**Kick-off: radio-controlled stunt buggy with mecanum wheels**

A toy brand wants a car for children from six up that does more than drive: it must also slide sideways and spin on the spot. We make it under contract, 100,000 a year. The brand supplies the 2.4 GHz handset and the charger. The car should look like a rock crawler and have lamps and sound.

What it must do:

- Stand within 280 × 200 × 180 mm, for the window box, and weigh at most 800 g with its pack.
- Take the brand's Ni-Cd pack: 4.8 V, 600 mAh, 58 × 52 × 15 mm, with a two-pin JST RCY plug. One charge gives 0.3 h of play.
- Run at 0.6 to 1.2 m/s on a hard floor and climb a 20° ramp. The body stays level in a sideways slide.
- Keep three wheels on the floor when the fourth stands on a 20 mm block.
- Bear a child's hand on the roof (50 N) and a wall met at speed (60 N on the bumper).
- Survive landings from a 100 mm step, and a fall from a 0.7 m table.
- Keep fingers, hair and grit out of the gears, on carpet and dry paving.
- Meet EN 71-1, EN IEC 62115 and ASTM F963. The battery opens only with a tool and leaves no loose fastener. A blocked wheel must not overheat anything.

The ex-works cost target is US$12 without handset and charger, and the tooling has to be paid back within the first year.

We have our own toolroom, moulding, spraying, pad printing, circuit-board and packing lines. Suppliers nearby do die casting, stamping, turning, cold heading, springs, rubber, blow moulding, motors and batteries.

# The design

**What the car has to bear**

At the 800 g limit the car weighs 7.85 N, about 2 N a wheel. The hand on the roof raises that to 14.5 N. A 100 mm drop brings 0.78 J; I estimate 70 to 100 N on a wheel and work with 100 N. A fall from the table brings seven times the energy, and so at least 70 × √7 = 185 N; roller pins are sized for that, but the half-shafts still fall short. The 20° ramp takes 7.85 × sin 20° = 2.7 N, or 25 mN·m at each wheel of 37 mm radius.

**Getting power to four independent wheels**

1. *Each wheel has its own motor, and the motors ride in the axles.* A mecanum car steers only by the speeds of its four wheels. Motors in the chassis would need four jointed shafts that follow the suspension. Instead, two flat 130 motors lie end to end in a closed ABS housing, 93 mm wide without its end bosses. The price is a heavy unsprung axle.

2. *The rear axle is the front one turned round.* The cost target decides this: one set of moulds makes both. The rear axle carries unused bumper mounts. Each axle has one wheel of each hand, so turning it also puts like hands on the diagonals, as sideways driving needs.

3. *Three small gear stages.* 10:32, 10:32 and 10:34 make 34.8:1. The motor's 8,800 rpm becomes 253 rpm, or 0.98 m/s. Two stages of 10:59 would do the same, but in line they put the motor 34.5 mm ahead of the axle instead of 22.2. Folded to 22.2 mm, the middle wheel would reach 28 mm above or below the axle, which is only 37 mm off the floor. Stalled torque is 3.5 × 34.8 × 0.7 = 85 mN·m, against 25 on the ramp. PA6 and acetal alternate along the train, so like never runs on like.

4. *Plain seats for the shafts.* A 5 mm shaft at 253 rpm rubs at 0.07 m/s, so eight ball bearings are left out for cost. The wheel's middle stands 15.8 mm outside the outer seat, and where one roller takes over from the next, the floor bears 30.2 × tan 18° = 9.8 mm farther out. The table's 185 N would put 185 × 25.6 / 6.28 = 754 MPa into a 4 mm shaft and bend it. So the shaft is 4 mm thick in its gear but 5 mm outboard of it. It still sees 185 × 25.6 / 12.3 = 385 MPa, too much to trust to soft C10C, and must be made of hardened C45 like the roller pins. The seat takes up to twice the wheel load. That pries the housing open, so a screw closes each end boss just behind the shaft.

**A round wheel made of rollers**

5. *Ten rollers at 45°.* With ten, the next roller takes over 15.0 mm along the pin, and the tread reaches 16. With eight it would have to reach 18.9, and the wheel would grow about 5 mm wider.

6. *Rollers in two halves.* A whole barrel, narrow at both ends, can't be cored and would be a thick lump. Each half is a ribbed PP cup, open at its wide end, with 0.8 mm of TPE moulded on.

7. *Hardened pins, trapped between two flanges.* The pin spans 35.6 mm. If it were 2 mm thick, a 100 N landing on its middle would give 100 × 35.6 / 4 / 0.785 = 1,130 MPa, and the table's 185 N would bend it even in hardened steel. So it is 2.5 mm thick inside the roller, in hardened C45, and sees 185 × 35.6 / 4 / 1.53 = 1,080 MPa. Its ends, 2 mm thick, leave more of the flange round their pockets; with all 185 N on one end, that end sees 185 × 1.4 / 0.785 = 330 MPa. The pockets open along the wheel's axis, which keeps the flange moulds free of slides. The inner flange grips the pins, so they stand by themselves while the rollers go on.

**Following the floor without wallowing**

8. *Both axles are sprung and can roll.* A stiff chassis with one pivoting axle would be cheaper and would keep the wheels down, but it leaves the whole landing to the plastic. Here a centre link, two side links and two struts carry each axle. It rises 24 mm for about 12 mm of strut travel.

9. *Roll ends at about 13°,* where prongs on the centre link meet ribs on the housing. The axle turns about a line that slopes some 30° by then, which allows 143 × sin 13° × cos 30° = 28 mm between the two wheels.

10. *Preloaded springs on hard stops.* Each spring pushes 7 N as fitted, at 0.61 N/mm. Body and pack, some 250 g, put only about 1.1 N on a strut, so the car stands on its stops. In a slide I estimate 93 N·mm trying to lean the body at each axle, against 120 held by preload. Over 12 mm a spring takes 7 × 12 + 0.61 × 12² / 2 = 128 mJ; four take 0.51 J.

11. *The links end on the chassis.* A 50 N hand asks 23 to 28 N of each strut, and the spring gives 14. The centre link then rests on a lip under the tub. This link is PA6-GF30, 3.5 mm thick, because it also takes head-on hits.

**Battery, electronics and leads**

12. *The pack lies in the belly,* in a bay of 55 × 59.6 × 15.7 mm. Two M2.5 screws hold the door. They are waisted to 1.8 mm in 2.05 mm holes, so their threads can't fall out, and they run in brass inserts. The EU bars cadmium in such packs. For sale there the brand has to agree to a Ni-MH pack of the same size, with a charger to suit; that is still open.

13. *One board above the bay* carries the receiver, the controller and two double H-bridges. It turns off a motor that draws over 0.5 A for half a second; the ramp needs about 0.22 A. Resettable fuses back this up.

14. *Each kind of lead has its own connector series,* so none fits the wrong kind of socket. The motor leads leave the axle through a split grommet, with a tie behind it and slack for the travel.

**A crawler's body that takes knocks**

15. The shell, cage and roof are ABS, moulded in their colours, which saves spraying. Guards and bumper are PP, which bends before it breaks. The rack's posts pass through the roof, and four screws from below clamp rack, roof and both cage sides together. The rack carries three LEDs behind one clear PC lens.

**Making**

- Plastic pieces: injection moulded, mostly in plain two-plate moulds. Slides are kept for cross holes such as the strut mounts.
- Half rollers: 8 million a year, so core and tread each draw without slides.
- Pins, half-shafts and strut rods: cold headed from wire. Springs: coiled.
- Bought: motors, pack, switch, loudspeaker, connectors, grommets, ties, inserts and screws.

**Assembly and service**

1. Press pinions on the motors, and output gears and hex drivers on the half-shafts.
2. Drop gears, shafts and motors into the lower housing, then the leads and side links. Close it with six screws from below and cap the centre link.
3. Press ten pins into each inner flange, slide on the half rollers, add the outer flange and centre, and drive four screws.
4. Lay the axles on the inverted tub, screw on the link retainers and fit the struts.
5. Fit switch, battery socket and board, plug in the leads and close the cabin cover.
6. Fit the body and bonnet bar. Plug in the lamps through the cockpit, then fit the cage and guards.
7. Fit each wheel with one screw, then the pack and door.

A wheel comes off with its hub screw; the pack needs only the door opened.

**Check against the brief**

The model that follows still lacks the changes asked for under the table fall and the gears; it can't be released until both are in.

- Size: met; 250 × 179 × 164 mm standing, within 280 × 200 × 180.
- Mass: not shown yet. I estimate 650 g and possibly 740, within a tenth of the 800 allowed and before the buffers; to be summed piece by piece and weighed.
- Pack: met; 58 × 52 × 15 mm in a bay of 59.6 × 55 × 15.7, with a JST RCY socket. Play time: 0.3 h allows an average of 2 A, against about 1 A running; to be tested.
- Speed: 0.98 m/s free, and above 0.6 up to 33 mN·m a wheel; met on paper.
- Ramp: torque met, as the cut-out leaves 85 × 0.5 / 0.75 = 57 mN·m a wheel against 25; grip to be tested.
- Sideways and spin: four separate motors and the rollers' hands allow both; grip to be tested. Lamps and loudspeaker: fitted.
- Level slide: the margin is an estimate; to be tested.
- 20 mm block: the travel is there, at 28 mm. A wheel about to lift turns its axle with about 220 N·mm, over the preload's 120; to be tested.
- Roof, 50 N: shafts at 30 MPa and pins at 84 MPa hold; cage and links to be tested.
- Bumper, 60 N: spread between its screws it gives 25 MPa in the bare plate, near PP's yield. The hoop and raised panel help; the whole section has to be worked out, the plate ribbed if that falls short, and the bumper tested.
- 100 mm landing: I expect the pins to yield near 230 N, against the 100 N I work with, which puts 100 × 25.6 / 12.3 = 208 MPa into a half-shaft; to be tested.
- Table fall: not met. It brings 5.5 J against the springs' 0.51, and ends on the hard stops. With seven times the energy of the 100 mm landing, a wheel sees at least 70 × √7 = 185 N, which its pins bear, but its half-shaft of soft steel may not. And it may see 100 × √7 = 265 N. The pins bend near 230, and the half-shaft would see 265 × 25.6 / 12.3 = 552 MPa. The half-shafts need the hardened C45, and each strut needs a rubber buffer for the last of its travel, in a size worked out from measured drop forces, which also decide whether the pins and half-shafts must be thicker still; that may use up the 60 g left under the mass limit. Falls on the roof and corners are still to be tested.
- Gears closed to fingers, hair and grit: the housing is closed all round but has no seals; to be tested. Hair can still wind on the roller pins, a child's included. The treads must close the gaps at both ends of each half roller; how tightly has to be tested with a lock of hair, as it costs rolling friction.
- Standards: the door needs a tool and keeps its screws; the blocked-wheel cut-out and the rest are to be tested.
- Cost and tooling: not costed; before release the pieces must be priced against the US$12, and the moulds against the first year's 100,000 cars. Shared axles, plain seats, self-coloured plastic and slide-free rollers serve both.

design.py (build123d, millimetres) builds the pieces and their assembly, and ends with product, the parts list, where each made piece names the folder of its shop programs. Its other words: bodies: what moves as one, the first standing still; joins: how the copies of a body hold; joints: a tree, each at 0 in the pose drawn; stops: copies that meet at the end of a range; loops: pins that close a linkage; couples: gears, screws, belts and cables; rolls: how it runs on the floor; springs: their two ends; cables: drawn only; order: each copy with the way it comes from, and how far; show: about six seconds of the product at work; along: threaded on before the wire is fixed; yearly: how many are made in a year; spec: the ratings, loads, sizes and flows of such a product; drives: what moves each axis. Part 1 of 3:

FILE: design.py
"""Radio-controlled stunt buggy on four mecanum wheels. The nose points to -y."""

import math
from copy import deepcopy
from functools import cache

from build123d import *


WALL = 1.2
DRAFT = 1
COVE = WALL / 2  # radius in the inside corners between walls
PILOT, CLEAR, WELL = 1.85, 2.5, 5  # holes for a 2.3 tapping screw: thread, shank, head
BOSS_D = 5
WHEELBASE, TRACK, WHEEL_R = 165, 143, 37

# Wheel; z is its axis, z = 0 its middle
ROLLERS, ROLLER_ANGLE = 10, 45
ROLLER_R, ROLLER_END_R, ROLLER_MID_R = 6.8, 4.9, 6.32  # the arc that keeps the wheel round
ROLLER_CIRCLE = WHEEL_R - ROLLER_R
ROLLER_GAP, TREAD_END, CORE_END = 0.2, 16, 17.6  # along the pin, from its middle
TREAD_WALL, CORE_WALL, CORE_COLLAR_D = 0.8, 0.75, 7.5
CORE_RIBS, CORE_FLOOR = 4, 15.2
PIN_D, ROLLER_PIN_D, PIN_BORE, ROLLER_PIN_L = 2, 2.5, 2.7, 40  # the gears' pins and the ends of the rollers' pins; these are thicker inside the roller
PIN_GRIP, PIN_SLIP, LEAD_IN = 1.92, 2.15, 0.5  # width of a pin's pocket in the inner and in the outer flange
FLANGE_R, FLANGE_IN, FLANGE_OUT = 28.5, 15.3, 17.6
LOBE_FOOT, LOBE_WAIST, LOBE_TOP = 7, 13.2, 16.9
LOBE_R, LOBE_CIRCLES = 3.7, [(32.7, 24), (26.6, 49), (24.6, 47), (24.6, 26)]  # nose, tail and two roots: radius, angle
LOBE_POCKET = (27, 37.5)
LOBE_SEAT, LOBE_RAMP = CORE_END + 0.2, 7.6  # from the middle of its own roller, and from the axis of the next
BARREL_R, WHEEL_WALL, DISH_Z = 22, 1, 12.4
WHEEL_SCREW_CIRCLE, HUB_RIBS, HUB_D, RIB_TOP = 15, 8, 13.3, 1.8
HEX_AF, HEX_L, HEX_TIP, HUB_SEAT = 9, 14.7, 0.5, 3.1  # the driver's end and the hub screw's head lie outboard of the middle
CENTRE_R, CENTRE_BACK, CENTRE_TOP, SPOKES = 20.5, 15.2, 18, 5
WHEEL_PHASES = [5, 30, 156, 173]

# Gear train; y and z from the wheel axis, x from the middle of the car
MODULE, PRESSURE, SHIFT, BACKLASH = 0.5, 20, 0.35, 0.1  # the backlash comes off the wheels
PINION_TEETH, GEAR_TEETH, OUTPUT_TEETH = 10, 32, 34
STAGE, LAST_STAGE = MODULE * (PINION_TEETH + GEAR_TEETH) / 2, MODULE * (PINION_TEETH + OUTPUT_TEETH) / 2
GEAR_RISE = 5
SECOND_AT = (-math.sqrt(LAST_STAGE**2 - GEAR_RISE**2), -GEAR_RISE)
FIRST_AT = (SECOND_AT[0] - math.sqrt(STAGE**2 - (2 * GEAR_RISE) ** 2), GEAR_RISE)
MOTOR_AT = (FIRST_AT[0] - math.sqrt(STAGE**2 - GEAR_RISE**2), 0)
MOTOR_D, MOTOR_FLATS, MOTOR_L, MOTOR_BOSS, MOTOR_SHAFT_L = 20.4, 15.4, 25.1, 6.15, 8  # flat 130 can
MOTOR_TAB, MOTOR_TAB_L, MOTOR_X = 7.6, 2.1, 29.3
BULKHEAD_X, BULKHEAD_T, PIN_RIB_X, THRUST_X = (29.4, 32.2), 1.2, 43.8, 44.7  # the pins' outer rib stands 0.6 clear of the gears' gated ends, as room for the scar
GEAR_X, GEAR_L, GEAR_FACE, GEAR_HUB_D = 32.4, 10.8, 2.5, 3.9
GEAR_PIN_X, GEAR_PIN_L, FORK_TOP = 30.7, 14.5, 6.8
FORK_FOOT_X, FORK_FOOT = 45.5, 0.35  # in the end wall the fork's foot is wider, so that both edges of its window lean 3 degrees or more
GEAR_BORE, PIN_SEAT, SHAFT_SEAT, STUB_SEAT = 2.1, 2.02, 4.12, 5.12
PINION_X, PINION_L, OUTPUT_X, OUTPUT_FACE = 32.7, 3.3, 39.5, 3.4
SHAFT_D, STUB_D, SHAFT_X, SHAFT_L, COLLAR_X, COLLAR_D, COLLAR_L = 4, 5, 29.4, 36.5, 43.3, 7, 1.2  # the stub, outboard of the collar, carries the wheel
HEX_X = TRACK / 2 + HEX_TIP - HEX_L

# Axle housing, parted at the height of the wheel axis
CASE_X, CASE_BACK, CASE_HALF = 46.5, 9, 9.5
MOTOR_BULGE_R, GEAR_BULGE_R, GEAR_BULGE_X, SHAFT_BULGE_R = 12, 10.4, 23.5, 12.2
SUMP_X, SUMP_Z = 17.5, -18
BANDS = [((6, 27), 0.4), ((26, 40), 0.8)]  # each side of the middle: span, height
END_BOSS_R, END_BOSS_X = 8, 57
DECK_X, DECK_Y, DECK_Z, DECK_BOLTS = 26, (-15.5, -1), 16.5, (-18.8, -6.2, 6.2, 18.8)
CAP_X, CAP_Y, CAP_H, CAP_SCREW_X, CAP_SEAT = 20, (-0.8, 8.8), 4.8, 16.6, 2.5
CASE_SCREWS, CASE_SEAT = [(s * x, y) for s in (1, -1) for x, y in ((40.8, -27.6), (22, 4.5))], -2
CASE_PILOT_L, LEAD_X = 7, -13
END_SCREWS, END_SEAT, END_PILOT_L = [(s * 50.4, 5.1) for s in (1, -1)], -3.2, 5.4  # hold the end bosses shut round the half shafts
BUMPER_SCREW, BUMPER_BACK, BUMPER_FRONT = (25.5, 3), -40, -42.6
BUMPER_FOLD = [(BUMPER_FRONT, -5.5), (-37.4, -14.6), (-35.5, -22)]

# Suspension
BALL_D, CUP_D, NECK_D, NECK_SLOT, GATE_FLAT = 6, 6.2, 3, 4.8, 0.35
CENTRE_BALL, SIDE_BALL = (0, 4, DECK_Z), (31.5, 16, 0)  # on the axle
LINK_Y, HINGE_Z, SIDE_X, SIDE_Z = -36, 91.3, 22.5, 83  # on the chassis
HINGE_BORE, HINGE_HUB, HINGE_END, HINGE_FORK = 4.8, 5.5, 9, 4.8
CENTRE_LINK_T, CENTRE_NECK_D, CENTRE_ROOT_D = 3.5, 3.6, 5
PRONG_X, PRONG_END, PRONG_ROOT = (5.3, 10.2), 7.6, 12.4  # from the ball
ROLL_STOP_X, ROLL_STOP_Y = (6.4, 8.8), 14.4
STRUT_X, STRUT_FOOT, STRUT_L, STRUT_LEAN, STRUT_TRAVEL = 32.3, (-3, 17.5), 68, 28, 12
STRUT_TOP = (STRUT_FOOT[0] - WHEELBASE / 2 + STRUT_L * math.sin(math.radians(STRUT_LEAN)), STRUT_FOOT[1] + WHEEL_R + STRUT_L * math.cos(math.radians(STRUT_LEAN)))
EYE_R, EYE_W, CLEVIS_GAP, CLEVIS_R, CLEVIS_IN, CLEVIS_OUT = 4.2, 3.6, 5.3, 4.5, 24.2, 38.2
SHOULDER_D, SHOULDER_L, SHOULDER_THREAD_L = 3, 8.8, 5
SPRING_D, SPRING_WIRE, SPRING_COILS, SPRING_SEATS, SPRING_FREE = 11.2, 0.9, 10, (7.5, 49), 53  # 0.61 N/mm, 7 N as fitted: holds the body level in a sideways slide
TUBE_ENDS, TUBE_D, TUBE_BORE, TUBE_FLOOR = (28.5, 53.5), 8, 5.2, 4
ROD_D, ROD_HEAD_D, ROD_HEAD_L, CAP_CORE_D = 3, 4.8, 1.2, 2.6
RISE, ROLL = 25.8, 13  # swing of the centre link; turn of the axle about it
ROLL_RISE, ROLL_PITCH = 18, 6.6  # with one wheel on a ledge the axle has risen, and pitched toward the link

# Chassis; heights from the floor
BELLY_Z, FLOOR_Z, RIM_Z, COVER_Z = 77.3, 94.5, 110, 118
HULL_X, HULL_Y, TUB_X, TUB_Y, TUB_CHAMFER = 28, 41, 36, 48.8, 1.2
PACK, VOLTS = (52, 58, 15), 4.8  # four AA cells side by side, over their tabs and sleeve
BAY_X, BAY_Y, BAY_SIDE, BAY_END = 27.5, 29.8, 29, 31.4
RETAINER_SCREW_X, DOOR_SCREW_Y, DOOR_T, DOOR_TAB = 14.3, 34.8, 1.5, 14
DOOR_SCREW_D, DOOR_SCREW_L, DOOR_WAIST, DOOR_HOLE = 2.5, 9, (1.8, 5.5), 2.05  # captive: the thread can't fall back through the door
INSERT_D, INSERT_L, INSERT_TOP, INSERT_BOSS_D = 3.5, 4, 86.6, 6.4  # brass, M2.5
NICHE_X, NICHE_Y, NICHE_TOP = 22, (14.5, 29.4), 99.2  # over the pack, for its plug and the spare length of the leads
CHANNEL_Y, CHANNEL_TOP = (17, 22), 98  # takes the leads from the end of the pack into the niche
PLUG_Y, PLUG_Z, PLUG_SIZE, PLUG_PITCH = 25.8, 96.8, (26, 6.7, 3.8), 2.5  # a mated JST RCY pair
BOARD_AT, BOARD_SIZE, BOARD_HOLES = (0, -12, 101), (50, 52, 1.2), (21, 16)
BOARD_SOCKETS = {  # x, y and angle on the board
    "power": (-20.5, 6, 90), "front left": (-5, -22, 0), "front right": (-13.5, -22, 0), "rear right": (21, 8.5, 90), "rear left": (21, 0, 90), "lamps": (0, 19, 0), "speaker": (12, -22, 0),
}
SERIES = {  # 2 pins; each kind of lead has a series of its own. Size of the socket, pitch, pins from its middle, height with the plug in
    "power": ((7.4, 5.75, 7), 2.5, 0.55, 9.8),  # JST XH
    "motor": ((5.9, 4.5, 6), 2, 0.55, 8),  # JST PH
    "lamps": ((4.5, 3.5, 4.5), 1.5, 0.45, 5.6),  # JST ZH
    "speaker": ((4.25, 3.2, 4.2), 1.25, -0.45, 5.2),  # Molex PicoBlade
}
PLUG_GRIP = 0.02  # a side, between a plug and its socket
LAMP_PADS = [(-4.6, 1), (-3, -1)]  # plus, minus
SWITCH_Z, SWITCH_BODY, SWITCH_LEVER, SWITCH_TRAVEL, SWITCH_PITCH = 108.2, (12.7, 6.9, 8), 6, 4, 4.7  # in the middle of the rear wall
FOOTWELL_X, FOOTWELL_Y, FOOTWELL_Z = 14.5, (-0.2, 17.5), 106.6  # the socket of the lamps stands in it, with room for two fingers
SPEAKER_AT, SPEAKER_LOOP = (0, -16), (25, -17, 107.5)
LEAD_HOLE, LEAD_BOW = (-16.5, -44.3), (-20.8, -64, 67)
POWER_HOLE, POWER_WINDOW, ARCH_Z, ARCH_R = (-19.2, 18.8), (4.4, 7.4), 114.8, 4.6  # the battery socket passes the window
GROMMET_HOLE, GROMMET_BORE, GROMMET_D, GROMMET_T = 5, 3, 8, 1.5  # each flange is as thick as its groove is wide
TIE_BUNDLE, TIE_STRAP, TIE_HEAD = 2.6, (2.5, 1), (5, 4.7, 3.6)
POWER_WIRE, MOTOR_WIRE, THIN_WIRE = 1, 0.9, 0.8
COVER_SCREWS = [(x, y) for x in (-30.5, 30.5) for y in (-22, 12)]
SIDE_SCREW_Y, SIDE_SCREW_Z, CAGE_PEG_Y = (-33, 33), 104.5, (-30, 4)
SEAT_Y, SEAT_TOP = (20, 46), 143

# Body
SHELL_WALL = 1.3
BONNET = [  # y, then half a section: crest, edge and foot of the hump, valley, fender ridge, shoulder
    (-100, [(0, 121), (5, 120.8), (7, 120.4), (12, 120), (16, 120.5), (31, 117)]),
    (-88, [(0, 125), (6.5, 124.6), (8.5, 123.9), (15.5, 123.5), (21, 125.6), (35, 121.5)]),
    (-76, [(0, 129), (9, 128.3), (11.5, 126.4), (21, 125.9), (29, 129.6), (38.6, 124)]),
    (-64, [(0, 133.2), (11.5, 131.5), (14.5, 128.2), (27, 127.4), (34.6, 132.2), (40.8, 125.5)]),
    (-52, [(0, 133.6), (12.5, 132), (16, 129), (29.5, 128), (37, 131.4), (41.8, 125.5)]),
    (-36, [(0, 132.6), (13, 131.4), (17, 129), (30, 128), (37.5, 130), (42, 125.5)]),
    (-10, [(0, 131), (13, 130.4), (17, 129), (30, 128), (37.5, 129.4), (42, 125.5)]),
    (25, [(0, 130), (13, 129.6), (17, 128.4), (30, 127.8), (37.5, 129.4), (42, 125.5)]),  # from here to the tail
    (56, [(0, 129.5), (13, 129), (17, 127.4), (29, 127), (37.5, 129), (42, 125)]),
    (72, [(0, 127.6), (12, 127.2), (16, 125.6), (27, 125.2), (36, 126.8), (40.4, 123)]),
    (90, [(0, 123.5), (11, 123.2), (14, 122), (24, 121.6), (31.5, 122.6), (36, 119)]),
]
NOSE = [  # height, slope factor of the wall, then half a plan: middle, two flutes, notch, cheek, corner
    (108, 1.0, [(0, -97.4), (1.8, -97.3), (3.4, -97), (5, -97.15), (6.6, -97), (8.2, -96.6), (9.8, -96.7), (12.8, -96), (15, -94), (21, -94.6), (36.6, -82)]),
    (116, 1.05, [(0, -96), (1.7, -95.9), (3.2, -95.6), (4.7, -95.75), (6.2, -95.6), (7.7, -95.2), (9.2, -95.3), (12, -94.6), (14.6, -93), (20.5, -93.6), (36, -81)]),
    (122, 1.25, [(0, -92.6), (1.5, -92.5), (2.8, -92.3), (4.1, -92.35), (5.5, -92.2), (6.8, -91.9), (8.1, -91.9), (10.5, -91.5), (14, -90.6), (20, -91.2), (35.4, -79)]),
    (128, 1.6, [(0, -85.5), (1.3, -85.4), (2.4, -85.3), (3.5, -85.3), (4.7, -85.2), (5.8, -85.1), (7, -85.1), (9, -85), (13.5, -85.4), (19.5, -87), (34.6, -75.5)]),
    (138, 1.8, [(0, -68), (1.1, -68), (2.1, -68), (3.1, -68), (4.1, -68), (5.1, -68), (6.2, -68), (8, -68.5), (13, -72), (19, -76), (33, -66)]),
]
FLUTED, FLANK, TAIL = 7, [(46, -52), (46, 70)], (30, 84.5)
LAMP_FACE, LAMP_FACE_X = [(16.4, -94, 116.6), (35.6, -80, 116.6), (17.4, -90.6, 124.6)], 15.4
HEADLAMP = [(2.6, 0.6), (23, 4.4), (22.6, 8.6), (3.8, 7.6)]  # on the lamp face
NOSE_RIB, NOSE_RIB_D = [(-95.2, 113.2), (-95.1, 116.8), (-92.8, 120.4), (-90.2, 121.8)], 2.4
NOSE_RIBS = [(0, 0, 0), (4, 0.2, 0), (8, 0.7, -0.5)]  # where each stands from the middle one
SILL_NOTCH = [(11.2, 112.8), (14.2, 114.4), (21, 113.2)]
SILL = [(-105, 112.6), (-95, 113.2), (-91, 113.6), (-80, 116.8), (-68, 121), (-46.5, 118.6), (-39.5, 100), (-34, 99), (38, 99), (43, 101), (50, 116), (68, 118), (80, 114), (95, 113)]
COCKPIT = [(-40.3, 145), (-39, 126), (-33, 123), (-10, 119), (30, 119), (48, 123.5), (50, 145)]  # its ends lean over 3 degrees, where the mould shuts
BAR_Y, BAR_D, BAR_PATH, BAR_SEAT = -44.5, 4.2, [(31.5, 131), (11.5, 135.8)], 128.6
INTAKE_Y, INTAKE_Z, INTAKE_RIBS = (-46, -33), (137.4, 141), 7
CAGE_X, CAGE_D, WAIST_Z, RAIL_X, RAIL_Z = 37.7, 3.6, 126, 33, 147.5
HEADER_Y, ROOF_SCREW_X, STAY_END = (-9, 41), 27.5, (27.5, 80, 128)
ROOF_X, ROOF_Y, ROOF_Z, ROOF_H = 35, (-14, 47), 149.4, 3.2
RACK_D, RACK_PATH = 4, [(26.5, -19, 151.4), (31, -10, 156.2), (33, 8, 157.4), (31, 43, 156.2)]
LAMP_PITCH, LAMP_SIZE, LAMP_Z, LAMP_BACK, LENS_H, LENS_SCREW = 17.6, (12.2, 10.2), 158.5, -21.4, 4.2, (18.6, 151.9)
LAMP_BOARD = (44.4, 4.6, 1)
GUARD_X, GUARD_D, GUARD_PEG, GUARD_SEAT = 48.2, 3.4, (-45, 122.6), 2.6
GUARD_KNEE, GUARD_TUCK = -39, 0.46  # ahead of the knee it tucks in toward the body

# Loudspeaker, as sold
SPEAKER_D = 28  # outside diameter
SPEAKER_H = 5  # depth over all
SPEAKER_RIM = 2  # width of the gasket on the rim
SPEAKER_RIM_H = 0.6  # gasket thickness
SPEAKER_TRAY = 2.6  # basket depth, rim to floor
SPEAKER_FLOOR = 22  # diameter of the basket's floor
SPEAKER_CUP = 13.5  # magnet cup diameter
SPEAKER_VENT = 2.2  # vents in the floor


# ---------------------------------------------------------------- features that many pieces share


def polar(r, angle):
    return r * math.cos(math.radians(angle)), r * math.sin(math.radians(angle))


def both_sides(half):
    """An outline from the half of it that lies at x >= 0."""
    return [*half, *[(-p[0], *p[1:]) for p in reversed(half) if p[0]]]


def post(x, y, z0, z1, d, draft=DRAFT):
    """A round boss or core pin, d across at z0 and narrowing toward z1."""
    h = abs(z1 - z0)
    base = Plane((x, y, z0), x_dir=(1, 0, 0), z_dir=(0, 0, z1 - z0))
    return Solid.make_cone(d / 2, d / 2 - h * math.tan(math.radians(draft)), h, base) if draft else Solid.make_cylinder(d / 2, h, base)


def pilot(x, y, z0, z1):
    """The hole that a tapping screw enters at z0."""
    return post(x, y, z0, z1, PILOT, 0.6)


def rod(a, b, d):
    """A cylinder from a to b."""
    return Solid.make_cylinder(d / 2, (Vector(b) - Vector(a)).length, Plane(a, z_dir=Vector(b) - Vector(a)))


def drafted(sketch, z0, z1, draft=DRAFT):
    """A plan that stands at z0, drawn out to z1 and narrowing on the way."""
    with BuildPart() as block:
        with BuildSketch(Plane.XY.offset(z0)):
            add(sketch)
        extrude(amount=abs(z1 - z0), taper=draft)
        if z1 < z0:
            mirror(about=Plane.XY.offset(z0), mode=Mode.REPLACE)
    return block.part


def pad(xs, ys, z0, z1, r=0, draft=DRAFT):
    """A block or pocket that spans xs and ys at z0 and narrows toward z1; a negative draft widens it."""
    grow = max(-2 * abs(z1 - z0) * math.tan(math.radians(draft)), 0)
    with BuildSketch() as plan:
        with Locations((sum(xs) / 2, sum(ys) / 2)):
            Rectangle(abs(xs[1] - xs[0]) + grow, abs(ys[1] - ys[0]) + grow)
    block = drafted(plan.sketch, *((z1, z0) if draft < 0 else (z0, z1)), abs(draft)).solid()
    return block.fillet(r, [e for e in block.edges() if abs(e.tangent_at().Z) > 0.1]) if r else block


def around(middle, half):
    return middle - half, middle + half


def prism(plane, points, start, end):
    """An outline on a plane, drawn out from start to end along its normal."""
    with BuildPart() as bar:
        with BuildSketch(plane.offset(start)):
            Polygon(*points, align=None)
        extrude(amount=end - start, dir=plane.z_dir)
    return bar.part


def slab(profile, xs, parting=0, draft=DRAFT, reach=30):
    """A side profile drawn out over xs, its two ends drafted from the parting."""
    x0, x1 = sorted(xs)
    lean = reach * math.tan(math.radians(draft))
    with BuildPart() as part:
        with BuildSketch(Plane.YZ.offset(x0 - 1)):
            add(profile)
        extrude(amount=x1 - x0 + 2, dir=(1, 0, 0))
        ends = [(x0, parting), (x0 + lean, parting - reach), (x1 - lean, parting - reach), (x1, parting), (x1 - lean, parting + reach), (x0 + lean, parting + reach)]
        add(prism(Plane.XZ, ends, -100, 100), mode=Mode.INTERSECT)
    return part.part


def tube(points, d, bend):
    """A round bar along points, bent at its corners."""
    with BuildPart() as bar:
        with BuildLine() as path:
            FilletPolyline(*points, radius=bend)
        with BuildSketch(Plane(points[0], z_dir=Vector(points[1]) - Vector(points[0]))):
            Circle(d / 2)
        sweep(path=path.line)
    return bar.part


def turned(points):
    """A half section of (radius, z), revolved about z."""
    with BuildPart() as part:
        with BuildSketch(Plane.XZ):
            Polygon(*points, align=None)
        revolve(axis=Axis.Z)
    return part.part


def bore(d, z0, z1, lead=0.25):
    """A hole along z with a lead-in at each end."""
    return turned([(0, z0), (d / 2 + lead, z0), (d / 2, z0 + lead), (d / 2, z1 - lead), (d / 2 + lead, z1), (0, z1)])


def corners(part, inside=True, least=50):
    """The edges where two faces meet in an inside or an outside corner of so many degrees or more."""
    sides = {}
    for face in part.faces():
        for edge in face.edges():
            sides.setdefault(edge, []).append((edge, face))
    turn = lambda edge, a, b: a.normal_at(edge @ 0.5).cross(b.normal_at(edge @ 0.5)).dot(edge % 0.5) * (-1 if inside else 1)
    pairs = [pair for pair in sides.values() if len(pair) == 2]
    return ShapeList(edge for (edge, a), (_, b) in pairs if edge.length > 0.001 and turn(edge, a, b) > math.sin(math.radians(least)))


def coved(room, mouth):
    """The rooms of a moulding, with every corner rounded but those of their mouth at that height."""
    return [cell.fillet(COVE, corners(cell, False).filter_by(lambda e: abs(e.center().Z - mouth) > 0.01)) for cell in room.solids()]


def ball(centre, d):
    return Solid.make_sphere(d / 2, Plane(centre))


def inset(points, by):
    """An outline moved inward by so much."""
    ring = [Vector(p) for p in points]
    turn = math.copysign(1, sum(a.cross(b).Z for a, b in zip(ring, ring[1:] + ring[:1])))
    moved = []
    for a, p, b in zip(ring[-1:] + ring[:-1], ring, ring[1:] + ring[:1]):
        m, n = (Vector(-e.Y, e.X).normalized() * turn for e in (p - a, b - p))
        moved.append(p + (m + n) * (by / (1 + m.dot(n))))
    return [(p.X, p.Y) for p in moved]


# ---------------------------------------------------------------- wheels


def roller_place(hand=1):
    """The first roller of a wheel, its pin along z."""
    return Pos(ROLLER_CIRCLE, 0, 0) * Rot(-hand * ROLLER_ANGLE, 0, 0)


def make_roller_pin():
    """Thick inside the roller, with thinner ends for the flanges."""
    r, thick, shoulder, end = PIN_D / 2, ROLLER_PIN_D / 2, CORE_END - 0.1, ROLLER_PIN_L / 2
    half = [(thick, shoulder - 0.25), (r, shoulder), (r, end - 0.2), (r - 0.2, end), (0, end)]
    return turned([(x, -z) for x, z in reversed(half)] + half)


def roller_arc(under):
    """Start, middle and end of a half roller's outline, so far under its tread."""
    return [(ROLLER_R - under, ROLLER_GAP), (ROLLER_MID_R - under, TREAD_END / 2), (ROLLER_END_R - under, TREAD_END)]


def roller_barrel(under):
    """Half a roller as a solid, so much thinner than its tread."""
    wide, middle, narrow = roller_arc(under)
    with BuildPart() as barrel:
        with BuildSketch(Plane.XZ):
            with BuildLine():
                ThreePointArc(wide, middle, narrow)
                Polyline(narrow, (0, TREAD_END), (0, ROLLER_GAP), wide)
            make_face()
        revolve(axis=Axis.Z)
    return barrel.part


def roller_core_envelope():
    r = CORE_COLLAR_D / 2
    with BuildPart() as core:
        add(roller_barrel(TREAD_WALL))
        add(turned([(0, TREAD_END), (r, TREAD_END), (r, CORE_END - 0.4), (r - 0.4, CORE_END), (0, CORE_END)]))
    return core.part


def roller_core_hollow():
    """The room between the wall, the sleeve, the end plate and the ribs."""
    with BuildPart() as hollow:
        add(roller_barrel(TREAD_WALL + CORE_WALL))
        split(bisect_by=Plane.XY.offset(CORE_FLOOR), keep=Keep.BOTTOM)
        add(post(0, 0, CORE_FLOOR, ROLLER_GAP, PIN_BORE + 2 * CORE_WALL + 0.3, 0.6), mode=Mode.SUBTRACT)
        with PolarLocations(0, CORE_RIBS):
            add(pad((PIN_BORE / 2, ROLLER_R), around(0, CORE_WALL / 2 + 0.12), CORE_FLOOR, ROLLER_GAP, draft=0.55), mode=Mode.SUBTRACT)
    return hollow.part


def make_roller_core():
    """A cup, open toward the middle of the roller; ribs carry its wall on the sleeve for the pin."""
    with BuildPart() as core:
        add(roller_core_envelope())
        add([roller_core_hollow(), bore(PIN_BORE, ROLLER_GAP, CORE_END, 0.2)], mode=Mode.SUBTRACT)
    return core.part


def make_roller_tread():
    with BuildPart() as tread:
        add(roller_barrel(0))
        fillet(tread.edges().filter_by(GeomType.CIRCLE).sort_by(Axis.Z)[-1], 0.5)
        add(roller_barrel(TREAD_WALL), mode=Mode.SUBTRACT)
    return tread.part


def lobe_plan():
    with BuildSketch() as plan:
        Polygon(*inset([polar(*c) for c in LOBE_CIRCLES], -LOBE_R), align=None)
        fillet(plan.vertices(), LOBE_R)
    return plan.sketch


@cache
def lobe_blank():
    """A thumb-shaped tooth, widest at its waist."""
    with BuildPart() as tooth:
        add([drafted(lobe_plan(), LOBE_WAIST, LOBE_FOOT, 4), drafted(lobe_plan(), LOBE_WAIST, LOBE_TOP, 0)])
        fillet(tooth.edges().group_by(Axis.Z)[-1], LOBE_R - 0.4)
    return tooth.part


def lobe():
    """One tooth of a flange: it bears on the end of its roller, holds the pin and ramps up over the next roller."""
    with BuildPart() as tooth:
        add(lobe_blank())
        add(drafted(lobe_plan(), LOBE_WAIST, FLANGE_IN, 0) & post(0, 0, 0, FLANGE_IN, 2 * FLANGE_R - 0.2, 0))
        split(bisect_by=Plane(roller_place()).offset(LOBE_SEAT), keep=Keep.TOP)
        split(bisect_by=Plane(Rot(0, 0, 360 / ROLLERS) * roller_place() * Rot(83, 0, 0)).offset(LOBE_RAMP), keep=Keep.TOP)
        add(lobe_blank().split(Plane.XY.offset(FLANGE_IN)))
        with BuildSketch(Plane.XY.offset(LOBE_FOOT - 1)):  # cored from the side of the rollers
            with Locations(Location(polar(*LOBE_POCKET), LOBE_POCKET[1] + 100)):
                SlotOverall(8.6, 5)
        extrude(amount=FLANGE_IN - LOBE_FOOT + 0.8, taper=DRAFT, mode=Mode.SUBTRACT)
    return tooth.part


def pin_pocket(width):
    """Open along the wheel's axis, with a lead-in: the two flanges trap the pin between them"""
    end, r = ROLLER_PIN_L / 2 + 0.15, PIN_D / 2 + 0.05
    with BuildPart() as pocket:
        with Locations(roller_place()):
            add(prism(Plane.YZ, [(-r, end), (r + 0.15, end), (r + 3.15, LOBE_SEAT), (-r, LOBE_SEAT)], -width / 2, width / 2))
            add(pad(around(0, width / 2 + LEAD_IN), (-r, r + 2.9), LOBE_SEAT, LOBE_SEAT + LEAD_IN - 0.1, draft=45))
    return pocket.part


def each_roller(feature):
    return [deepcopy(feature).rotate(Axis.Z, 360 * k / ROLLERS) for k in range(ROLLERS)]


@cache
def lobed_ring():
    with BuildPart() as ring:
        add(turned([(0, 0), (BARREL_R, 0), (BARREL_R + 0.2, FLANGE_IN), (FLANGE_R, FLANGE_IN), (FLANGE_R - 0.2, FLANGE_IN + 1.1), (BARREL_R + 0.6, FLANGE_OUT), (0, FLANGE_OUT)]))
        add(each_roller(lobe()))
    return ring.part


def wheel_screws():
    return [polar(WHEEL_SCREW_CIRCLE, 45 + 90 * k) for k in range(4)]


def hexagon(af, z0, z1):
    with BuildSketch() as plan:
        RegularPolygon(af / 2, 6, major_radius=False)
    return drafted(plan.sketch, z0, z1, 0.6)


@cache
def make_outer_flange():
    bore = BARREL_R - WHEEL_WALL
    with BuildPart() as flange:
        add(lobed_ring())
        add(each_roller(pin_pocket(PIN_SLIP)), mode=Mode.SUBTRACT)
        add(turned([(0, WHEEL_WALL), (bore, WHEEL_WALL), (bore + 0.25, FLANGE_OUT), (0, FLANGE_OUT)]), mode=Mode.SUBTRACT)
        add(turned([(bore - 1.3, 0), (bore - 1.25, -1.2), (bore - 0.5, -1.2), (bore - 0.1, 0)]))  # spigot in the inner flange
        add(pad((bore - 1, BARREL_R - 0.2), (-1, 1), 0, -1.2, draft=20))  # key
        add([post(x, y, WHEEL_WALL, WHEEL_WALL + 1.2, BOSS_D + 2.1) for x, y in wheel_screws()])
        add([post(x, y, WHEEL_WALL + 1.2, WHEEL_WALL, BOSS_D) for x, y in wheel_screws()], mode=Mode.SUBTRACT)
        add([post(x, y, -1, WHEEL_WALL, CLEAR, 0) for x, y in wheel_screws()], mode=Mode.SUBTRACT)
        add(post(0, 0, -1, WHEEL_WALL, 20, 0), mode=Mode.SUBTRACT)
    return flange.part


def hub_room(top, step):
    """The room between the barrel, the hub and the posts, from the barrel's mouth up to top; its walls stand in by step"""
    web = DISH_Z - WALL
    with BuildPart() as room:
        add(post(0, 0, 0, top, 2 * (BARREL_R - WHEEL_WALL - step), 0.6))
        add([post(x, y, web, 0, WELL + 2.7 + 2 * step) for x, y in wheel_screws()] + [post(0, 0, web, 0, HUB_D + 2 * step)], mode=Mode.SUBTRACT)
    return room.part


def hub_pockets():
    """Ribs tie the hub to the posts and the barrel"""
    web = DISH_Z - WALL
    with BuildPart() as pockets:
        add(hub_room(web, 0.1))
        with PolarLocations(0, HUB_RIBS):
            add(pad((HEX_AF / 2, BARREL_R), around(0, WALL / 2 + 0.02), web, 0, draft=0.55), mode=Mode.SUBTRACT)
    return coved(pockets.part, 0)


@cache
def make_inner_flange():
    bore, web = BARREL_R - WHEEL_WALL, DISH_Z - WALL
    with BuildPart() as flange:
        add(lobed_ring())
        add(each_roller(pin_pocket(PIN_GRIP)), mode=Mode.SUBTRACT)  # each pin stands by itself while its roller goes on
        add(coved(turned([(0, DISH_Z), (bore - 0.6, DISH_Z), (bore + 0.6, FLANGE_OUT), (0, FLANGE_OUT)]), FLANGE_OUT), mode=Mode.SUBTRACT)
        add(post(0, 0, web, -HUB_SEAT, HUB_D))
        add(hub_room(RIB_TOP, 0), mode=Mode.SUBTRACT)
        add(hub_pockets(), mode=Mode.SUBTRACT)
        add([post(x, y, DISH_Z, 2, WELL + 0.4) for x, y in wheel_screws()], mode=Mode.SUBTRACT)
        add([post(x, y, 0, 2, CLEAR, 0) for x, y in wheel_screws()], mode=Mode.SUBTRACT)
        add(hexagon(HEX_AF + 0.2, TRACK / 2 - HEX_X, -HEX_TIP), mode=Mode.SUBTRACT)
        add(post(0, 0, DISH_Z, DISH_Z - 0.8, HEX_AF + 2.4, 45), mode=Mode.SUBTRACT)
        add(post(0, 0, -HEX_TIP, -HUB_SEAT, 2.8, 0), mode=Mode.SUBTRACT)
        add(pad((bore - 1, BARREL_R + 1), (-1.1, 1.1), 0, 1.4), mode=Mode.SUBTRACT)  # keyway
    return flange.part


def mirrored(part, about):
    with BuildPart() as other:
        add(part)
        mirror(about=about, mode=Mode.REPLACE)
    return other.part


def make_outer_flange_left():
    return mirrored(make_outer_flange(), Plane.XZ)


def make_inner_flange_left():
    return mirrored(make_inner_flange(), Plane.XZ)


def make_wheel_centre():
    r, top, face = CENTRE_R, CENTRE_TOP, CENTRE_BACK
    with BuildPart() as centre:
        add(turned([(12.4, face), (r, face), (r, top), (r - 1.6, top), (r - 2, top - 1), (r - 3.6, top - 1), (r - 3.9, top - 0.4), (r - 5, top - 0.4), (r - 5.6, top - 1.3), (12.4, top - 1.3)]))
        add(turned([(3.2, face), (5.4, face), (5.2, top), (3.2, top)]))
        with BuildSketch(Plane.XY.offset(face)):
            with PolarLocations(0, SPOKES):
                with Locations(Location((10, 1.9), 9), Location((10, -1.9), -9)):
                    Rectangle(11.4, 1.5)
        extrude(amount=2.2)
        add([post(x, y, face, WHEEL_WALL, BOSS_D, 0.6) for x, y in wheel_screws()])
        add([pilot(x, y, WHEEL_WALL, face) for x, y in wheel_screws()], mode=Mode.SUBTRACT)
    return centre.part


# ---------------------------------------------------------------- gear train


@cache
def gear_outline(teeth):
    """Involute teeth; the pinions are shifted out and the wheels in. One tooth points along x."""
    shift, thinner = (SHIFT, 0) if teeth == PINION_TEETH else (-SHIFT, BACKLASH)
    angle, pitch = math.radians(PRESSURE), MODULE * teeth / 2
    base, tip, root = pitch * math.cos(angle), pitch + MODULE * (1 + shift), pitch - MODULE * (1.35 - shift)
    involute = lambda a: math.tan(a) - a
    half = lambda r: math.degrees((math.pi / 2 + 2 * shift * math.tan(angle) - thinner / MODULE) / teeth + involute(angle) - involute(math.acos(min(base / r, 1))))
    edges = []
    for k in range(teeth):
        rise, fall, after = ([polar(r, 360 * (k + step) / teeth + side * half(r)) for r in (root, base, (base + tip) / 2, tip)] for step, side in ((0, -1), (0, 1), (1, -1)))
        edges += [Edge.make_line(*rise[:2]), Edge.make_three_point_arc(*rise[1:]), Edge.make_line(rise[-1], fall[-1]),
                  Edge.make_three_point_arc(*fall[:0:-1]), Edge.make_line(*fall[1::-1]), Edge.make_line(fall[0], after[0])]
    return Face(Wire(edges))


def toothed(teeth, z0, z1):
    with BuildPart() as gear:
        with BuildSketch(Plane.XY.offset(z0)):
            add(gear_outline(teeth))
        extrude(amount=z1 - z0)
    return gear.part


def gear_bore(d, entry, end):
    """It has a lead-in where the shaft enters; the other end is gated."""
    return turned([(0, entry), (d / 2 + 0.3, entry), (d / 2, entry + math.copysign(0.3, end - entry)), (d / 2, end), (0, end)])


def make_pinion():
    with BuildPart() as pinion:
        add(toothed(PINION_TEETH, 0, PINION_L))
        add(gear_bore(PIN_D - 0.03, 0, PINION_L), mode=Mode.SUBTRACT)  # pressed on the motor's knurl
    return pinion.part


def compound_gear(wheel_z, pinion_l):
    with BuildPart() as gear:
        add(toothed(GEAR_TEETH, wheel_z, wheel_z + GEAR_FACE))
        add(toothed(PINION_TEETH, wheel_z + GEAR_FACE, wheel_z + GEAR_FACE + pinion_l))
        add([post(0, 0, wheel_z, 0, GEAR_HUB_D, 0.6), post(0, 0, wheel_z + GEAR_FACE + pinion_l, GEAR_L, GEAR_HUB_D, 0.6)])
        add(gear_bore(GEAR_BORE, 0, GEAR_L), mode=Mode.SUBTRACT)
    return gear.part


FIRST_WHEEL_Z, SECOND_WHEEL_Z = 0.5, 3.8


def make_first_gear():
    return compound_gear(FIRST_WHEEL_Z, 3.7)


def make_second_gear():
    return compound_gear(SECOND_WHEEL_Z, 4.2)


def make_output_gear():
    with BuildPart() as gear:
        add(toothed(OUTPUT_TEETH, 0, OUTPUT_FACE))
        add(post(0, 0, OUTPUT_FACE, COLLAR_X - OUTPUT_X, COLLAR_D))
        add(turned([(3.8, OUTPUT_FACE), (4, 2), (6.1, 2), (6.3, OUTPUT_FACE)]), mode=Mode.SUBTRACT)
        add(gear_bore(SHAFT_D - 0.08, COLLAR_X - OUTPUT_X, 0), mode=Mode.SUBTRACT)  # pressed on the shaft's knurl
    return gear.part


def make_gear_pin():
    with BuildPart() as pin:
        Cylinder(PIN_D / 2, GEAR_PIN_L)
        chamfer(pin.edges().filter_by(GeomType.CIRCLE), 0.2)
    return pin.part


def half_shaft_outline():
    r, stub, collar = SHAFT_D / 2, STUB_D / 2, COLLAR_X - SHAFT_X
    return [(0, 0), (r - 0.3, 0), (r, 0.3), (r, collar), (COLLAR_D / 2 - 0.2, collar), (COLLAR_D / 2, collar + 0.2), (COLLAR_D / 2, collar + COLLAR_L - 0.2),
            (COLLAR_D / 2 - 0.2, collar + COLLAR_L), (stub, collar + COLLAR_L), (stub, SHAFT_L - 0.3), (stub - 0.3, SHAFT_L), (0, SHAFT_L)]


def make_half_shaft():
    with BuildPart() as shaft:
        with BuildSketch(Plane.XZ):
            Polygon(*half_shaft_outline(), align=None)
        revolve(axis=Axis.Z)
    return shaft.part


def make_hex_driver():
    seat, r = SHAFT_X + SHAFT_L - HEX_X, STUB_D / 2 - 0.04
    with BuildPart() as driver:
        add(hexagon(HEX_AF, 0, HEX_L))
        chamfer(driver.faces().sort_by(Axis.Z)[-1].edges(), 0.5)
        add(turned([(0, 0), (r + 0.3, 0), (r, 0.3), (r, seat), (1.05, seat), (1.05, HEX_L - 0.3), (1.35, HEX_L), (0, HEX_L)]), mode=Mode.SUBTRACT)
    return driver.part


def make_motor():
    with BuildPart() as motor:
        with BuildSketch():
            Circle(MOTOR_D / 2)
            Rectangle(MOTOR_D + 1, MOTOR_FLATS, mode=Mode.INTERSECT)
        extrude(amount=-MOTOR_L)
        fillet(motor.faces().sort_by(Axis.Z)[-1].edges(), 0.8)
        add([post(0, 0, 0, 1.6, MOTOR_BOSS, 0), post(0, 0, -MOTOR_L, -MOTOR_L - MOTOR_TAB_L, MOTOR_BOSS, 0)])
        add([pad(around(x, 0.2), (-1, 1), -MOTOR_L, -MOTOR_L - MOTOR_TAB_L, draft=0) for x in (-MOTOR_TAB, MOTOR_TAB)])  # terminals
        add(post(0, 0, 1.6, -6.05, PIN_D + 0.04, 0), mode=Mode.SUBTRACT)
    return motor.part


def make_motor_shaft():
    """Drawn plain: under the pinion it has a straight knurl, 2.2 over the crests"""
    with BuildPart() as shaft:
        add(post(0, 0, -6, MOTOR_SHAFT_L, PIN_D, 0))
        chamfer(shaft.edges().group_by(Axis.Z)[-1], 0.2)
    return shaft.part


# ---------------------------------------------------------------- axle


def motor_profile(thin):
    with BuildSketch() as profile:
        with Locations(MOTOR_AT):
            Circle(MOTOR_BULGE_R - thin)
            Rectangle(2 * MOTOR_BULGE_R + 4, 2 * (CASE_HALF - thin), mode=Mode.INTERSECT)
        fillet(profile.vertices().filter_by(lambda v: abs(v.Y) > 1), 3.5 - thin)
    return profile.sketch


def outline(points, radius=0):
    with BuildSketch() as profile:
        Polygon(*points, align=None)
        if radius:
            fillet(profile.vertices().filter_by(lambda v: abs(v.Y) > CASE_HALF + 2), radius)
    return profile.sketch


@cache
def case_body(thin):
    """The housing's outer body, or the room in it when made thinner by the wall."""
    end, half = (THRUST_X if thin == WALL else CASE_X - thin), CASE_HALF - thin
    with BuildSketch() as middle:
        add(motor_profile(thin))
        Polygon((MOTOR_AT[0], -half), (CASE_BACK - thin - 0.2, -half), (CASE_BACK - thin, 0), (CASE_BACK - thin - 0.2, half), (MOTOR_AT[0], half), align=None)
    with BuildSketch() as ends:
        with Locations(FIRST_AT):
            Circle(GEAR_BULGE_R - thin)
        Circle(SHAFT_BULGE_R - thin)
        split(bisect_by=Plane.ZX, keep=Keep.TOP)
    sump = inset([(MOTOR_AT[0] - 6, 3), (MOTOR_AT[0] - 5.6, 0.2 - CASE_HALF), (-15, SUMP_Z), (SHAFT_BULGE_R - 0.5, SUMP_Z), (SHAFT_BULGE_R + 0.08, 3)], thin)
    with BuildSketch() as below:
        add(outline(sump, 4 - thin))
        split(bisect_by=Plane.ZX, keep=Keep.BOTTOM)
    deck = inset([(DECK_Y[0] - 2.6, 5), (DECK_Y[0] - 1, DECK_Z - 2.2), (DECK_Y[0] + 1.2, DECK_Z), (DECK_Y[1], DECK_Z), (DECK_Y[1] + 0.2, 5)], thin)
    with BuildPart() as body:
        add(slab(middle.sketch, (-end, end)))
        for s in (-1, 1):
            add([slab(ends.sketch, (s * (GEAR_BULGE_X + thin), s * end)), slab(below.sketch, (s * (SUMP_X + thin), s * end))])
        add(slab(outline(deck), around(0, DECK_X - 1.7 * thin)))
        add(pad((thin - CAP_X - 0.2, CAP_X + 0.2 - thin), (DECK_Y[1] - 3, CAP_Y[1] - thin), 5, DECK_Z - thin))
    return body.part


def clevis(profile, side, parting):
    """The lug and the cheek that a strut's eye lies between."""
    return [slab(profile, (side * a, side * b), parting, 0.6) for a, b in ((CLEVIS_IN, STRUT_X - CLEVIS_GAP / 2), (STRUT_X + CLEVIS_GAP / 2, CLEVIS_OUT))]


def clevis_holes(y, z, side):
    return [rod((side * (CLEVIS_IN - 0.2), y, z), (side * STRUT_X, y, z), PILOT), rod((side * STRUT_X, y, z), (side * (CLEVIS_OUT + 1), y, z), SHOULDER_D + 0.15)]


def lead_notch():
    return rod((LEAD_X, CASE_BACK - 3, 0), (LEAD_X, CASE_BACK + 1, 0), GROMMET_HOLE)


def case_seats():
    """Half-round seats and notches along the parting."""
    with BuildPart() as seats:
        for s in (-1, 1):
            add(rod((s * (SHAFT_X - 1), 0, 0), (s * (END_BOSS_X + 1), 0, 0), SHAFT_SEAT))
            add(rod((s * COLLAR_X, 0, 0), (s * (END_BOSS_X + 1), 0, 0), STUB_SEAT))
            with Locations(Plane((0, 0, 0), z_dir=(s, 0, 0)).location):
                add(turned([(0, CASE_X - 0.3), (END_BOSS_R - 1.8, CASE_X + 0.5), (END_BOSS_R - 1.8, END_BOSS_X - 3.2), (0, END_BOSS_X - 2.2)]))
        add(rod((-BULKHEAD_X[1] - 1, *MOTOR_AT), (BULKHEAD_X[1] + 1, *MOTOR_AT), MOTOR_BOSS + 0.1))
        add(lead_notch())
    return seats.part


def case_room(keep):
    """The motors' room and the two gear chambers of one half, with a bulkhead between them"""
    with BuildSketch() as whole:
        Rectangle(100, 50)
    with BuildPart() as room:
        add(case_body(WALL))
        add([slab(whole.sketch, (s * BULKHEAD_X[0], s * (BULKHEAD_X[0] + BULKHEAD_T)), draft=-0.6) for s in (-1, 1)], mode=Mode.SUBTRACT)
        split(bisect_by=Plane.XY, keep=keep)
    ledge = lambda e: e.bounding_box().size.X > 1 and 0 < e.center().Z < CASE_HALF  # along the back wall, narrower than the radius
    return [cell.fillet(COVE, corners(cell, False, 40).filter_by(lambda e: abs(e.center().Z) > 0.01 and not ledge(e))) for cell in room.solids()]


def case_half(up):
    """What both halves share."""
    keep = Keep.TOP if up > 0 else Keep.BOTTOM
    with BuildSketch() as cradle:
        with Locations(MOTOR_AT):
            Rectangle(2 * MOTOR_BULGE_R, -2 * SUMP_Z)
            Rectangle(2 * MOTOR_BULGE_R, MOTOR_FLATS + 0.1, mode=Mode.SUBTRACT)
    back, pins = MOTOR_X - MOTOR_L - 0.1, (FIRST_AT[0] - 4.3, SECOND_AT[0] + 2.6)
    with BuildPart() as ribs:
        for s in (-1, 1):
            add([slab(cradle.sketch, around(s * x, 0.5), draft=-0.6) for x in (10, 24.9)])
            add([pad((s * (BULKHEAD_X[0] + 0.4), s * BULKHEAD_X[1]), ys, 0, 20 * up, draft=-0.6) for ys in (pins, around(0, SHAFT_D / 2 + 1.4))])
            add(pad((s * PIN_RIB_X, s * CASE_X), pins, 0, 20 * up, draft=-0.6))
            add(pad((s * (back - 1.1), s * back), around(MOTOR_AT[0], 4.6), 0, 20 * up, draft=-0.6))
        add(case_body(WALL / 2), mode=Mode.INTERSECT)
        split(bisect_by=Plane.XY, keep=keep)
    with BuildPart() as case:
        add(case_body(0))
        add([slab(motor_profile(-high), (s * a, s * b)) for (a, b), high in BANDS for s in (-1, 1)])
        for s in (-1, 1):
            with Locations(Plane((0, 0, 0), z_dir=(s, 0, 0)).location):
                add(turned([(0, CASE_X - 1), (END_BOSS_R, CASE_X - 1), (END_BOSS_R, END_BOSS_X - 3), (END_BOSS_R - 0.6, END_BOSS_X - 1.4), (END_BOSS_R - 2, END_BOSS_X - 0.2), (0, END_BOSS_X)]))
            with Locations(Plane((0, *MOTOR_AT), z_dir=(s, 0, 0)).location):
                add(turned([(0, CASE_X - 1), (4.6, CASE_X - 1), (4.6, CASE_X + 1.6), (3.6, CASE_X + 2.4), (0, CASE_X + 2.5)]))
            add([pad(around(s * SIDE_BALL[0], 4.8), (SHAFT_BULGE_R - 3, SIDE_BALL[1] + 4.6), 0, z, 2) for z in (-4.5, 4.5)])
        split(bisect_by=Plane.XY, keep=keep)
        add(case_room(keep), mode=Mode.SUBTRACT)
        add(ribs.part)
        add(case_seats(), mode=Mode.SUBTRACT)
        add([ball((s * SIDE_BALL[0], *SIDE_BALL[1:]), CUP_D) for s in (-1, 1)], mode=Mode.SUBTRACT)
        long = corners(case.part).filter_by(lambda e: e.length > CASE_HALF)
        in_bosses = long.filter_by(lambda e: abs(e.center().X) > CASE_X + 0.3)
        on_top = long.filter_by(lambda e: e.center().Z > CASE_HALF + 0.1)
        fillet(in_bosses + on_top, COVE)
    return case.part


def pin_ends(side, play=0.1):
    return side * (GEAR_PIN_X - play), side * (GEAR_PIN_X + GEAR_PIN_L + play)


def pin_seats(side):
    a, b = pin_ends(side)
    return [rod((a, *at), (b, *at), PIN_SEAT) for at in (FIRST_AT, SECOND_AT)]


def fork_outline(grow=0, foot=0):
    """The first gear's pin lies above the parting, in two forks of the lower half; their sloping side leads the upper half on."""
    y, top = FIRST_AT[0], FORK_TOP + grow
    return [(y - 3.2 - grow, 0), (y + 2 + grow + foot, 0), (y + 1.92 + grow, top), (y - 2.1 - grow, top)]


def fork_rooms(side):
    """Where the upper half gives way to the forks; the outer fork closes its end wall."""
    spans = [(BULKHEAD_X[0] - 1, BULKHEAD_X[1] + 1, 0), (PIN_RIB_X - 1, FORK_FOOT_X, 0), (FORK_FOOT_X - 0.1, CASE_X + 1, FORK_FOOT)]
    return [prism(Plane.YZ, fork_outline(0.1, foot), *sorted((side * a, side * b))) for a, b, foot in spans]


def case_bosses(up, d):
    with BuildPart() as bosses:
        add([post(x, y, 0, up * 20, d, -0.6) for x, y in CASE_SCREWS])
        if up > 0:  # the rear ones are joined to the wall, and ribbed to the bulkhead
            add([pad(around(x, d / 2 - 0.4), (y, CASE_BACK - 0.6), 0, 20, draft=-0.6) for x, y in CASE_SCREWS if y > 0])
            add([pad((x, math.copysign(BULKHEAD_X[0] + 0.4, x)), around(y, WALL / 2), 0, 20, draft=-0.6) for x, y in CASE_SCREWS if y > 0])
        else:  # the front ones, to the end wall
            add([pad((x, math.copysign(CASE_X, x)), around(y, d / 2 - 0.7), 0, -20, draft=-0.6) for x, y in CASE_SCREWS if y < 0])
        add(case_body(WALL / 3), mode=Mode.INTERSECT)
    return bosses.part


def end_bridges(up, d):
    """Behind each half shaft, a bridge across the hollow of the end boss takes a screw"""
    with BuildPart() as bridges:
        add([pad([math.copysign(at, x) for at in (CASE_X - 1, END_BOSS_X - 2)], (y - d / 2, END_BOSS_R), 0, up * END_BOSS_R, draft=-DRAFT) for x, y in END_SCREWS])
        add(rod((-END_BOSS_X, 0, 0), (END_BOSS_X, 0, 0), 2 * (END_BOSS_R - WALL)), mode=Mode.INTERSECT)
        add(rod((-END_BOSS_X, 0, 0), (END_BOSS_X, 0, 0), STUB_D + 1), mode=Mode.SUBTRACT)
    return bridges.part


def bumper_pilots():
    x, z = BUMPER_SCREW
    return [rod((s * x, BUMPER_BACK - 1, z), (s * x, BUMPER_BACK + 6.2, z), PILOT) for s in (-1, 1)]


def lug_corings(grow):
    return [pad(around(s * (CLEVIS_IN + 2.6), 1.4 + grow), around(STRUT_FOOT[0] - 1.2, 3.4 + grow), 0, STRUT_FOOT[1] - 2.6 + grow) for s in (-1, 1)]

def roll_stop(side):
    """The rib that a prong of the centre link meets at the end of the axle's roll"""
    link = Plane(Pos(CENTRE_BALL) * Rot(CENTRE_SLOPE - ROLL_PITCH, 0, 0) * Rot(0, side * ROLL, 0)).offset(-CENTRE_LINK_T / 2)
    return pad([side * x for x in ROLL_STOP_X], (CASE_BACK - 1, ROLL_STOP_Y), 0, DECK_Z + 8, draft=0.6).split(link, keep=Keep.BOTTOM)


def make_upper_housing():
    y, z = STRUT_FOOT
    with BuildSketch() as lug:
        Polygon((y - CLEVIS_R - 3, z - 5.4), (y, z - 6.6), (y + CLEVIS_R + 0.3, z - 6.2), (y + CLEVIS_R, z), (y - CLEVIS_R + 0.3, z + 1.5), align=None)
        with Locations(STRUT_FOOT):
            Circle(CLEVIS_R)
    with BuildPart() as outside:
        for s in (-1, 1):
            add([*clevis(lug.sketch, s, z - 7), roll_stop(s)])
            add(pad(around(s * BUMPER_SCREW[0], 2.8), (BUMPER_BACK, MOTOR_AT[0] - 8), 0, 2 * BUMPER_SCREW[1], 1))
        with BuildSketch(Plane.XY.offset(DECK_Z)):  # dummy bolt heads
            with Locations([(x, -7.5) for x in DECK_BOLTS]):
                RegularPolygon(2.6, 6)
        extrude(amount=1.3, taper=12)
        add(case_body(WALL / 2), mode=Mode.SUBTRACT)
    with BuildPart() as half:
        add(case_half(1))
        add([pad((s * SUMP_X, s * (GEAR_BULGE_X + WALL / 2)), (CASE_BACK - WALL / 2, SHAFT_BULGE_R - 0.1), 0, WALL) for s in (-1, 1)])  # lips close the deep ends of the lower half
        add([outside.part, case_bosses(1, BOSS_D + 0.4), end_bridges(1, BOSS_D - 1.4)])
        add([post(x, y, 0, END_PILOT_L + 1, BOSS_D - 0.6) for x, y in END_SCREWS])  # clear of the half shaft
        add([pilot(x, y, 0, END_PILOT_L) for x, y in END_SCREWS], mode=Mode.SUBTRACT)
        add([post(s * CAP_SCREW_X, CENTRE_BALL[1], DECK_Z - WALL / 2, DECK_Z - 7.4, BOSS_D + 2.8) for s in (-1, 1)] + [post(*CENTRE_BALL[:2], DECK_Z - WALL / 2, DECK_Z - 4.5, CUP_D + 2.4)])
        add([pilot(x, y, 0, CASE_PILOT_L) for x, y in CASE_SCREWS] + [pilot(s * CAP_SCREW_X, CENTRE_BALL[1], DECK_Z, DECK_Z - 6.2) for s in (-1, 1)], mode=Mode.SUBTRACT)
        add([post(x, y, 0, 1, 3.9, 10) for x, y in CASE_SCREWS], mode=Mode.SUBTRACT)
        add([ball(CENTRE_BALL, CUP_D), rod(CENTRE_BALL, Vector(CENTRE_BALL) + (0, *polar(6, 30)), CENTRE_NECK_D + 0.6)], mode=Mode.SUBTRACT)
        add(bumper_pilots() + lug_corings(0), mode=Mode.SUBTRACT)
        for s in (-1, 1):
            add(clevis_holes(y, z, s) + fork_rooms(s), mode=Mode.SUBTRACT)
            inner, outer = pin_ends(s, -0.2)
            for xs in ((inner, s * BULKHEAD_X[1]), (s * PIN_RIB_X, outer)):  # tongues hold both pins down in their seats
                add([pad(xs, around(FIRST_AT[0], PIN_D / 2 + 0.05), FORK_TOP + 0.1, GEAR_RISE + 0.7), pad(xs, around(SECOND_AT[0], PIN_D / 2 - 0.05), 0, 0.7 - GEAR_RISE)])
            add(pin_seats(s), mode=Mode.SUBTRACT)
            add(pad(around(s * SIDE_BALL[0], NECK_SLOT / 2), (SIDE_BALL[1] - 0.6, SIDE_BALL[1] + 6), 0, 5, draft=-DRAFT), mode=Mode.SUBTRACT)
    return half.part


def link_rest(side):
    """A side link lies flat in this groove until the housing is shut"""
    x, y, z = SIDE_BALL
    return rod((side * x, y, z), (side * x, y + 6, z), NECK_D + 0.2)


def make_lower_housing():
    with BuildPart() as half:
        add(case_half(-1))
        for s in (-1, 1):  # both pins drop into flared slots, between end stops
            add([slab(outline(fork_outline(0, foot)), (s * a, s * b)) for a, b, foot in ((*BULKHEAD_X, 0), (PIN_RIB_X, CASE_X, 0), (FORK_FOOT_X, CASE_X, FORK_FOOT))])
            add([pad(pin_ends(s), around(y, PIN_SEAT / 2), z, top, draft=-flare) for (y, z), top, flare in ((FIRST_AT, FORK_TOP, 12), (SECOND_AT, 0, 2))], mode=Mode.SUBTRACT)
            add(pad(pin_ends(s), (SECOND_AT[0] - 0.4, SECOND_AT[0] + PIN_SEAT / 2), -1, 0, draft=-30), mode=Mode.SUBTRACT)
            add(pin_seats(s) + [link_rest(s)], mode=Mode.SUBTRACT)
        add([case_bosses(-1, WELL + 2.4), end_bridges(-1, WELL + 2.4)])
        add([post(x, y, 0, 0.8, 3.8, 10) for x, y in CASE_SCREWS])  # spigots locate the upper half
        add([post(x, y, CASE_SEAT, SUMP_Z - 1, WELL, -0.6) for x, y in CASE_SCREWS], mode=Mode.SUBTRACT)
        add([post(x, y, CASE_SEAT, 1, CLEAR - 0.1, 0) for x, y in CASE_SCREWS], mode=Mode.SUBTRACT)
        add([hole for x, y in END_SCREWS for hole in (post(x, y, END_SEAT, -END_BOSS_R, WELL, -DRAFT), post(x, y, END_SEAT, 0, CLEAR + 0.1, 0))], mode=Mode.SUBTRACT)
    return half.part


def make_link_cap():
    y = CENTRE_BALL[1]
    with BuildPart() as cap:
        add(pad((-CAP_X, CAP_X), CAP_Y, 0, CAP_H, 2.5, 2))
        chamfer(cap.edges().group_by(Axis.Z)[-1], 0.4)
        add(pad((3.6 - CAP_SCREW_X, CAP_SCREW_X - 3.6), around(y - 0.4, 2.4), CAP_H, CAP_H - 0.5, draft=20), mode=Mode.SUBTRACT)
        add([pad((3 - CAP_SCREW_X, CAP_SCREW_X - 3), around(y + k, 0.5), CAP_H - 0.5, CAP_H - 0.1, draft=15) for k in (-1.3, 0.3)])  # ribs
        for s in (-1, 1):
            add([post(s * CAP_SCREW_X, y, CAP_H, CAP_SEAT, WELL - 0.2), post(s * CAP_SCREW_X, y, 0, CAP_SEAT, CLEAR, 0)], mode=Mode.SUBTRACT)
            add(pad((s * 4.6, s * 12.8), around(y, 3.3), 0, 2.8, 1), mode=Mode.SUBTRACT)
        add(ball((0, y, 0), CUP_D), mode=Mode.SUBTRACT)
        add([pad(around(0, width / 2), (y + behind, CAP_Y[1] + 1), 0, CAP_H, draft=-DRAFT) for width, behind in ((NECK_SLOT, 0.3), (CENTRE_ROOT_D + 1.2, 2.8))], mode=Mode.SUBTRACT)
    return cap.part


def bumper_recesses():
    """Seats of its two screws, and two dimples in the lower tab."""
    (x, z), (_, knee), (toe_y, _) = BUMPER_SCREW, *BUMPER_FOLD[1:]
    seats = [rod((s * x, BUMPER_FRONT - 4, z), (s * x, BUMPER_FRONT + 0.6, z), WELL - 0.2) for s in (-1, 1)]
    return seats + [rod((s * 7.4, BUMPER_FRONT, knee - 3), (s * 7.4, toe_y - 0.3, knee - 3), 2) for s in (-1, 1)]
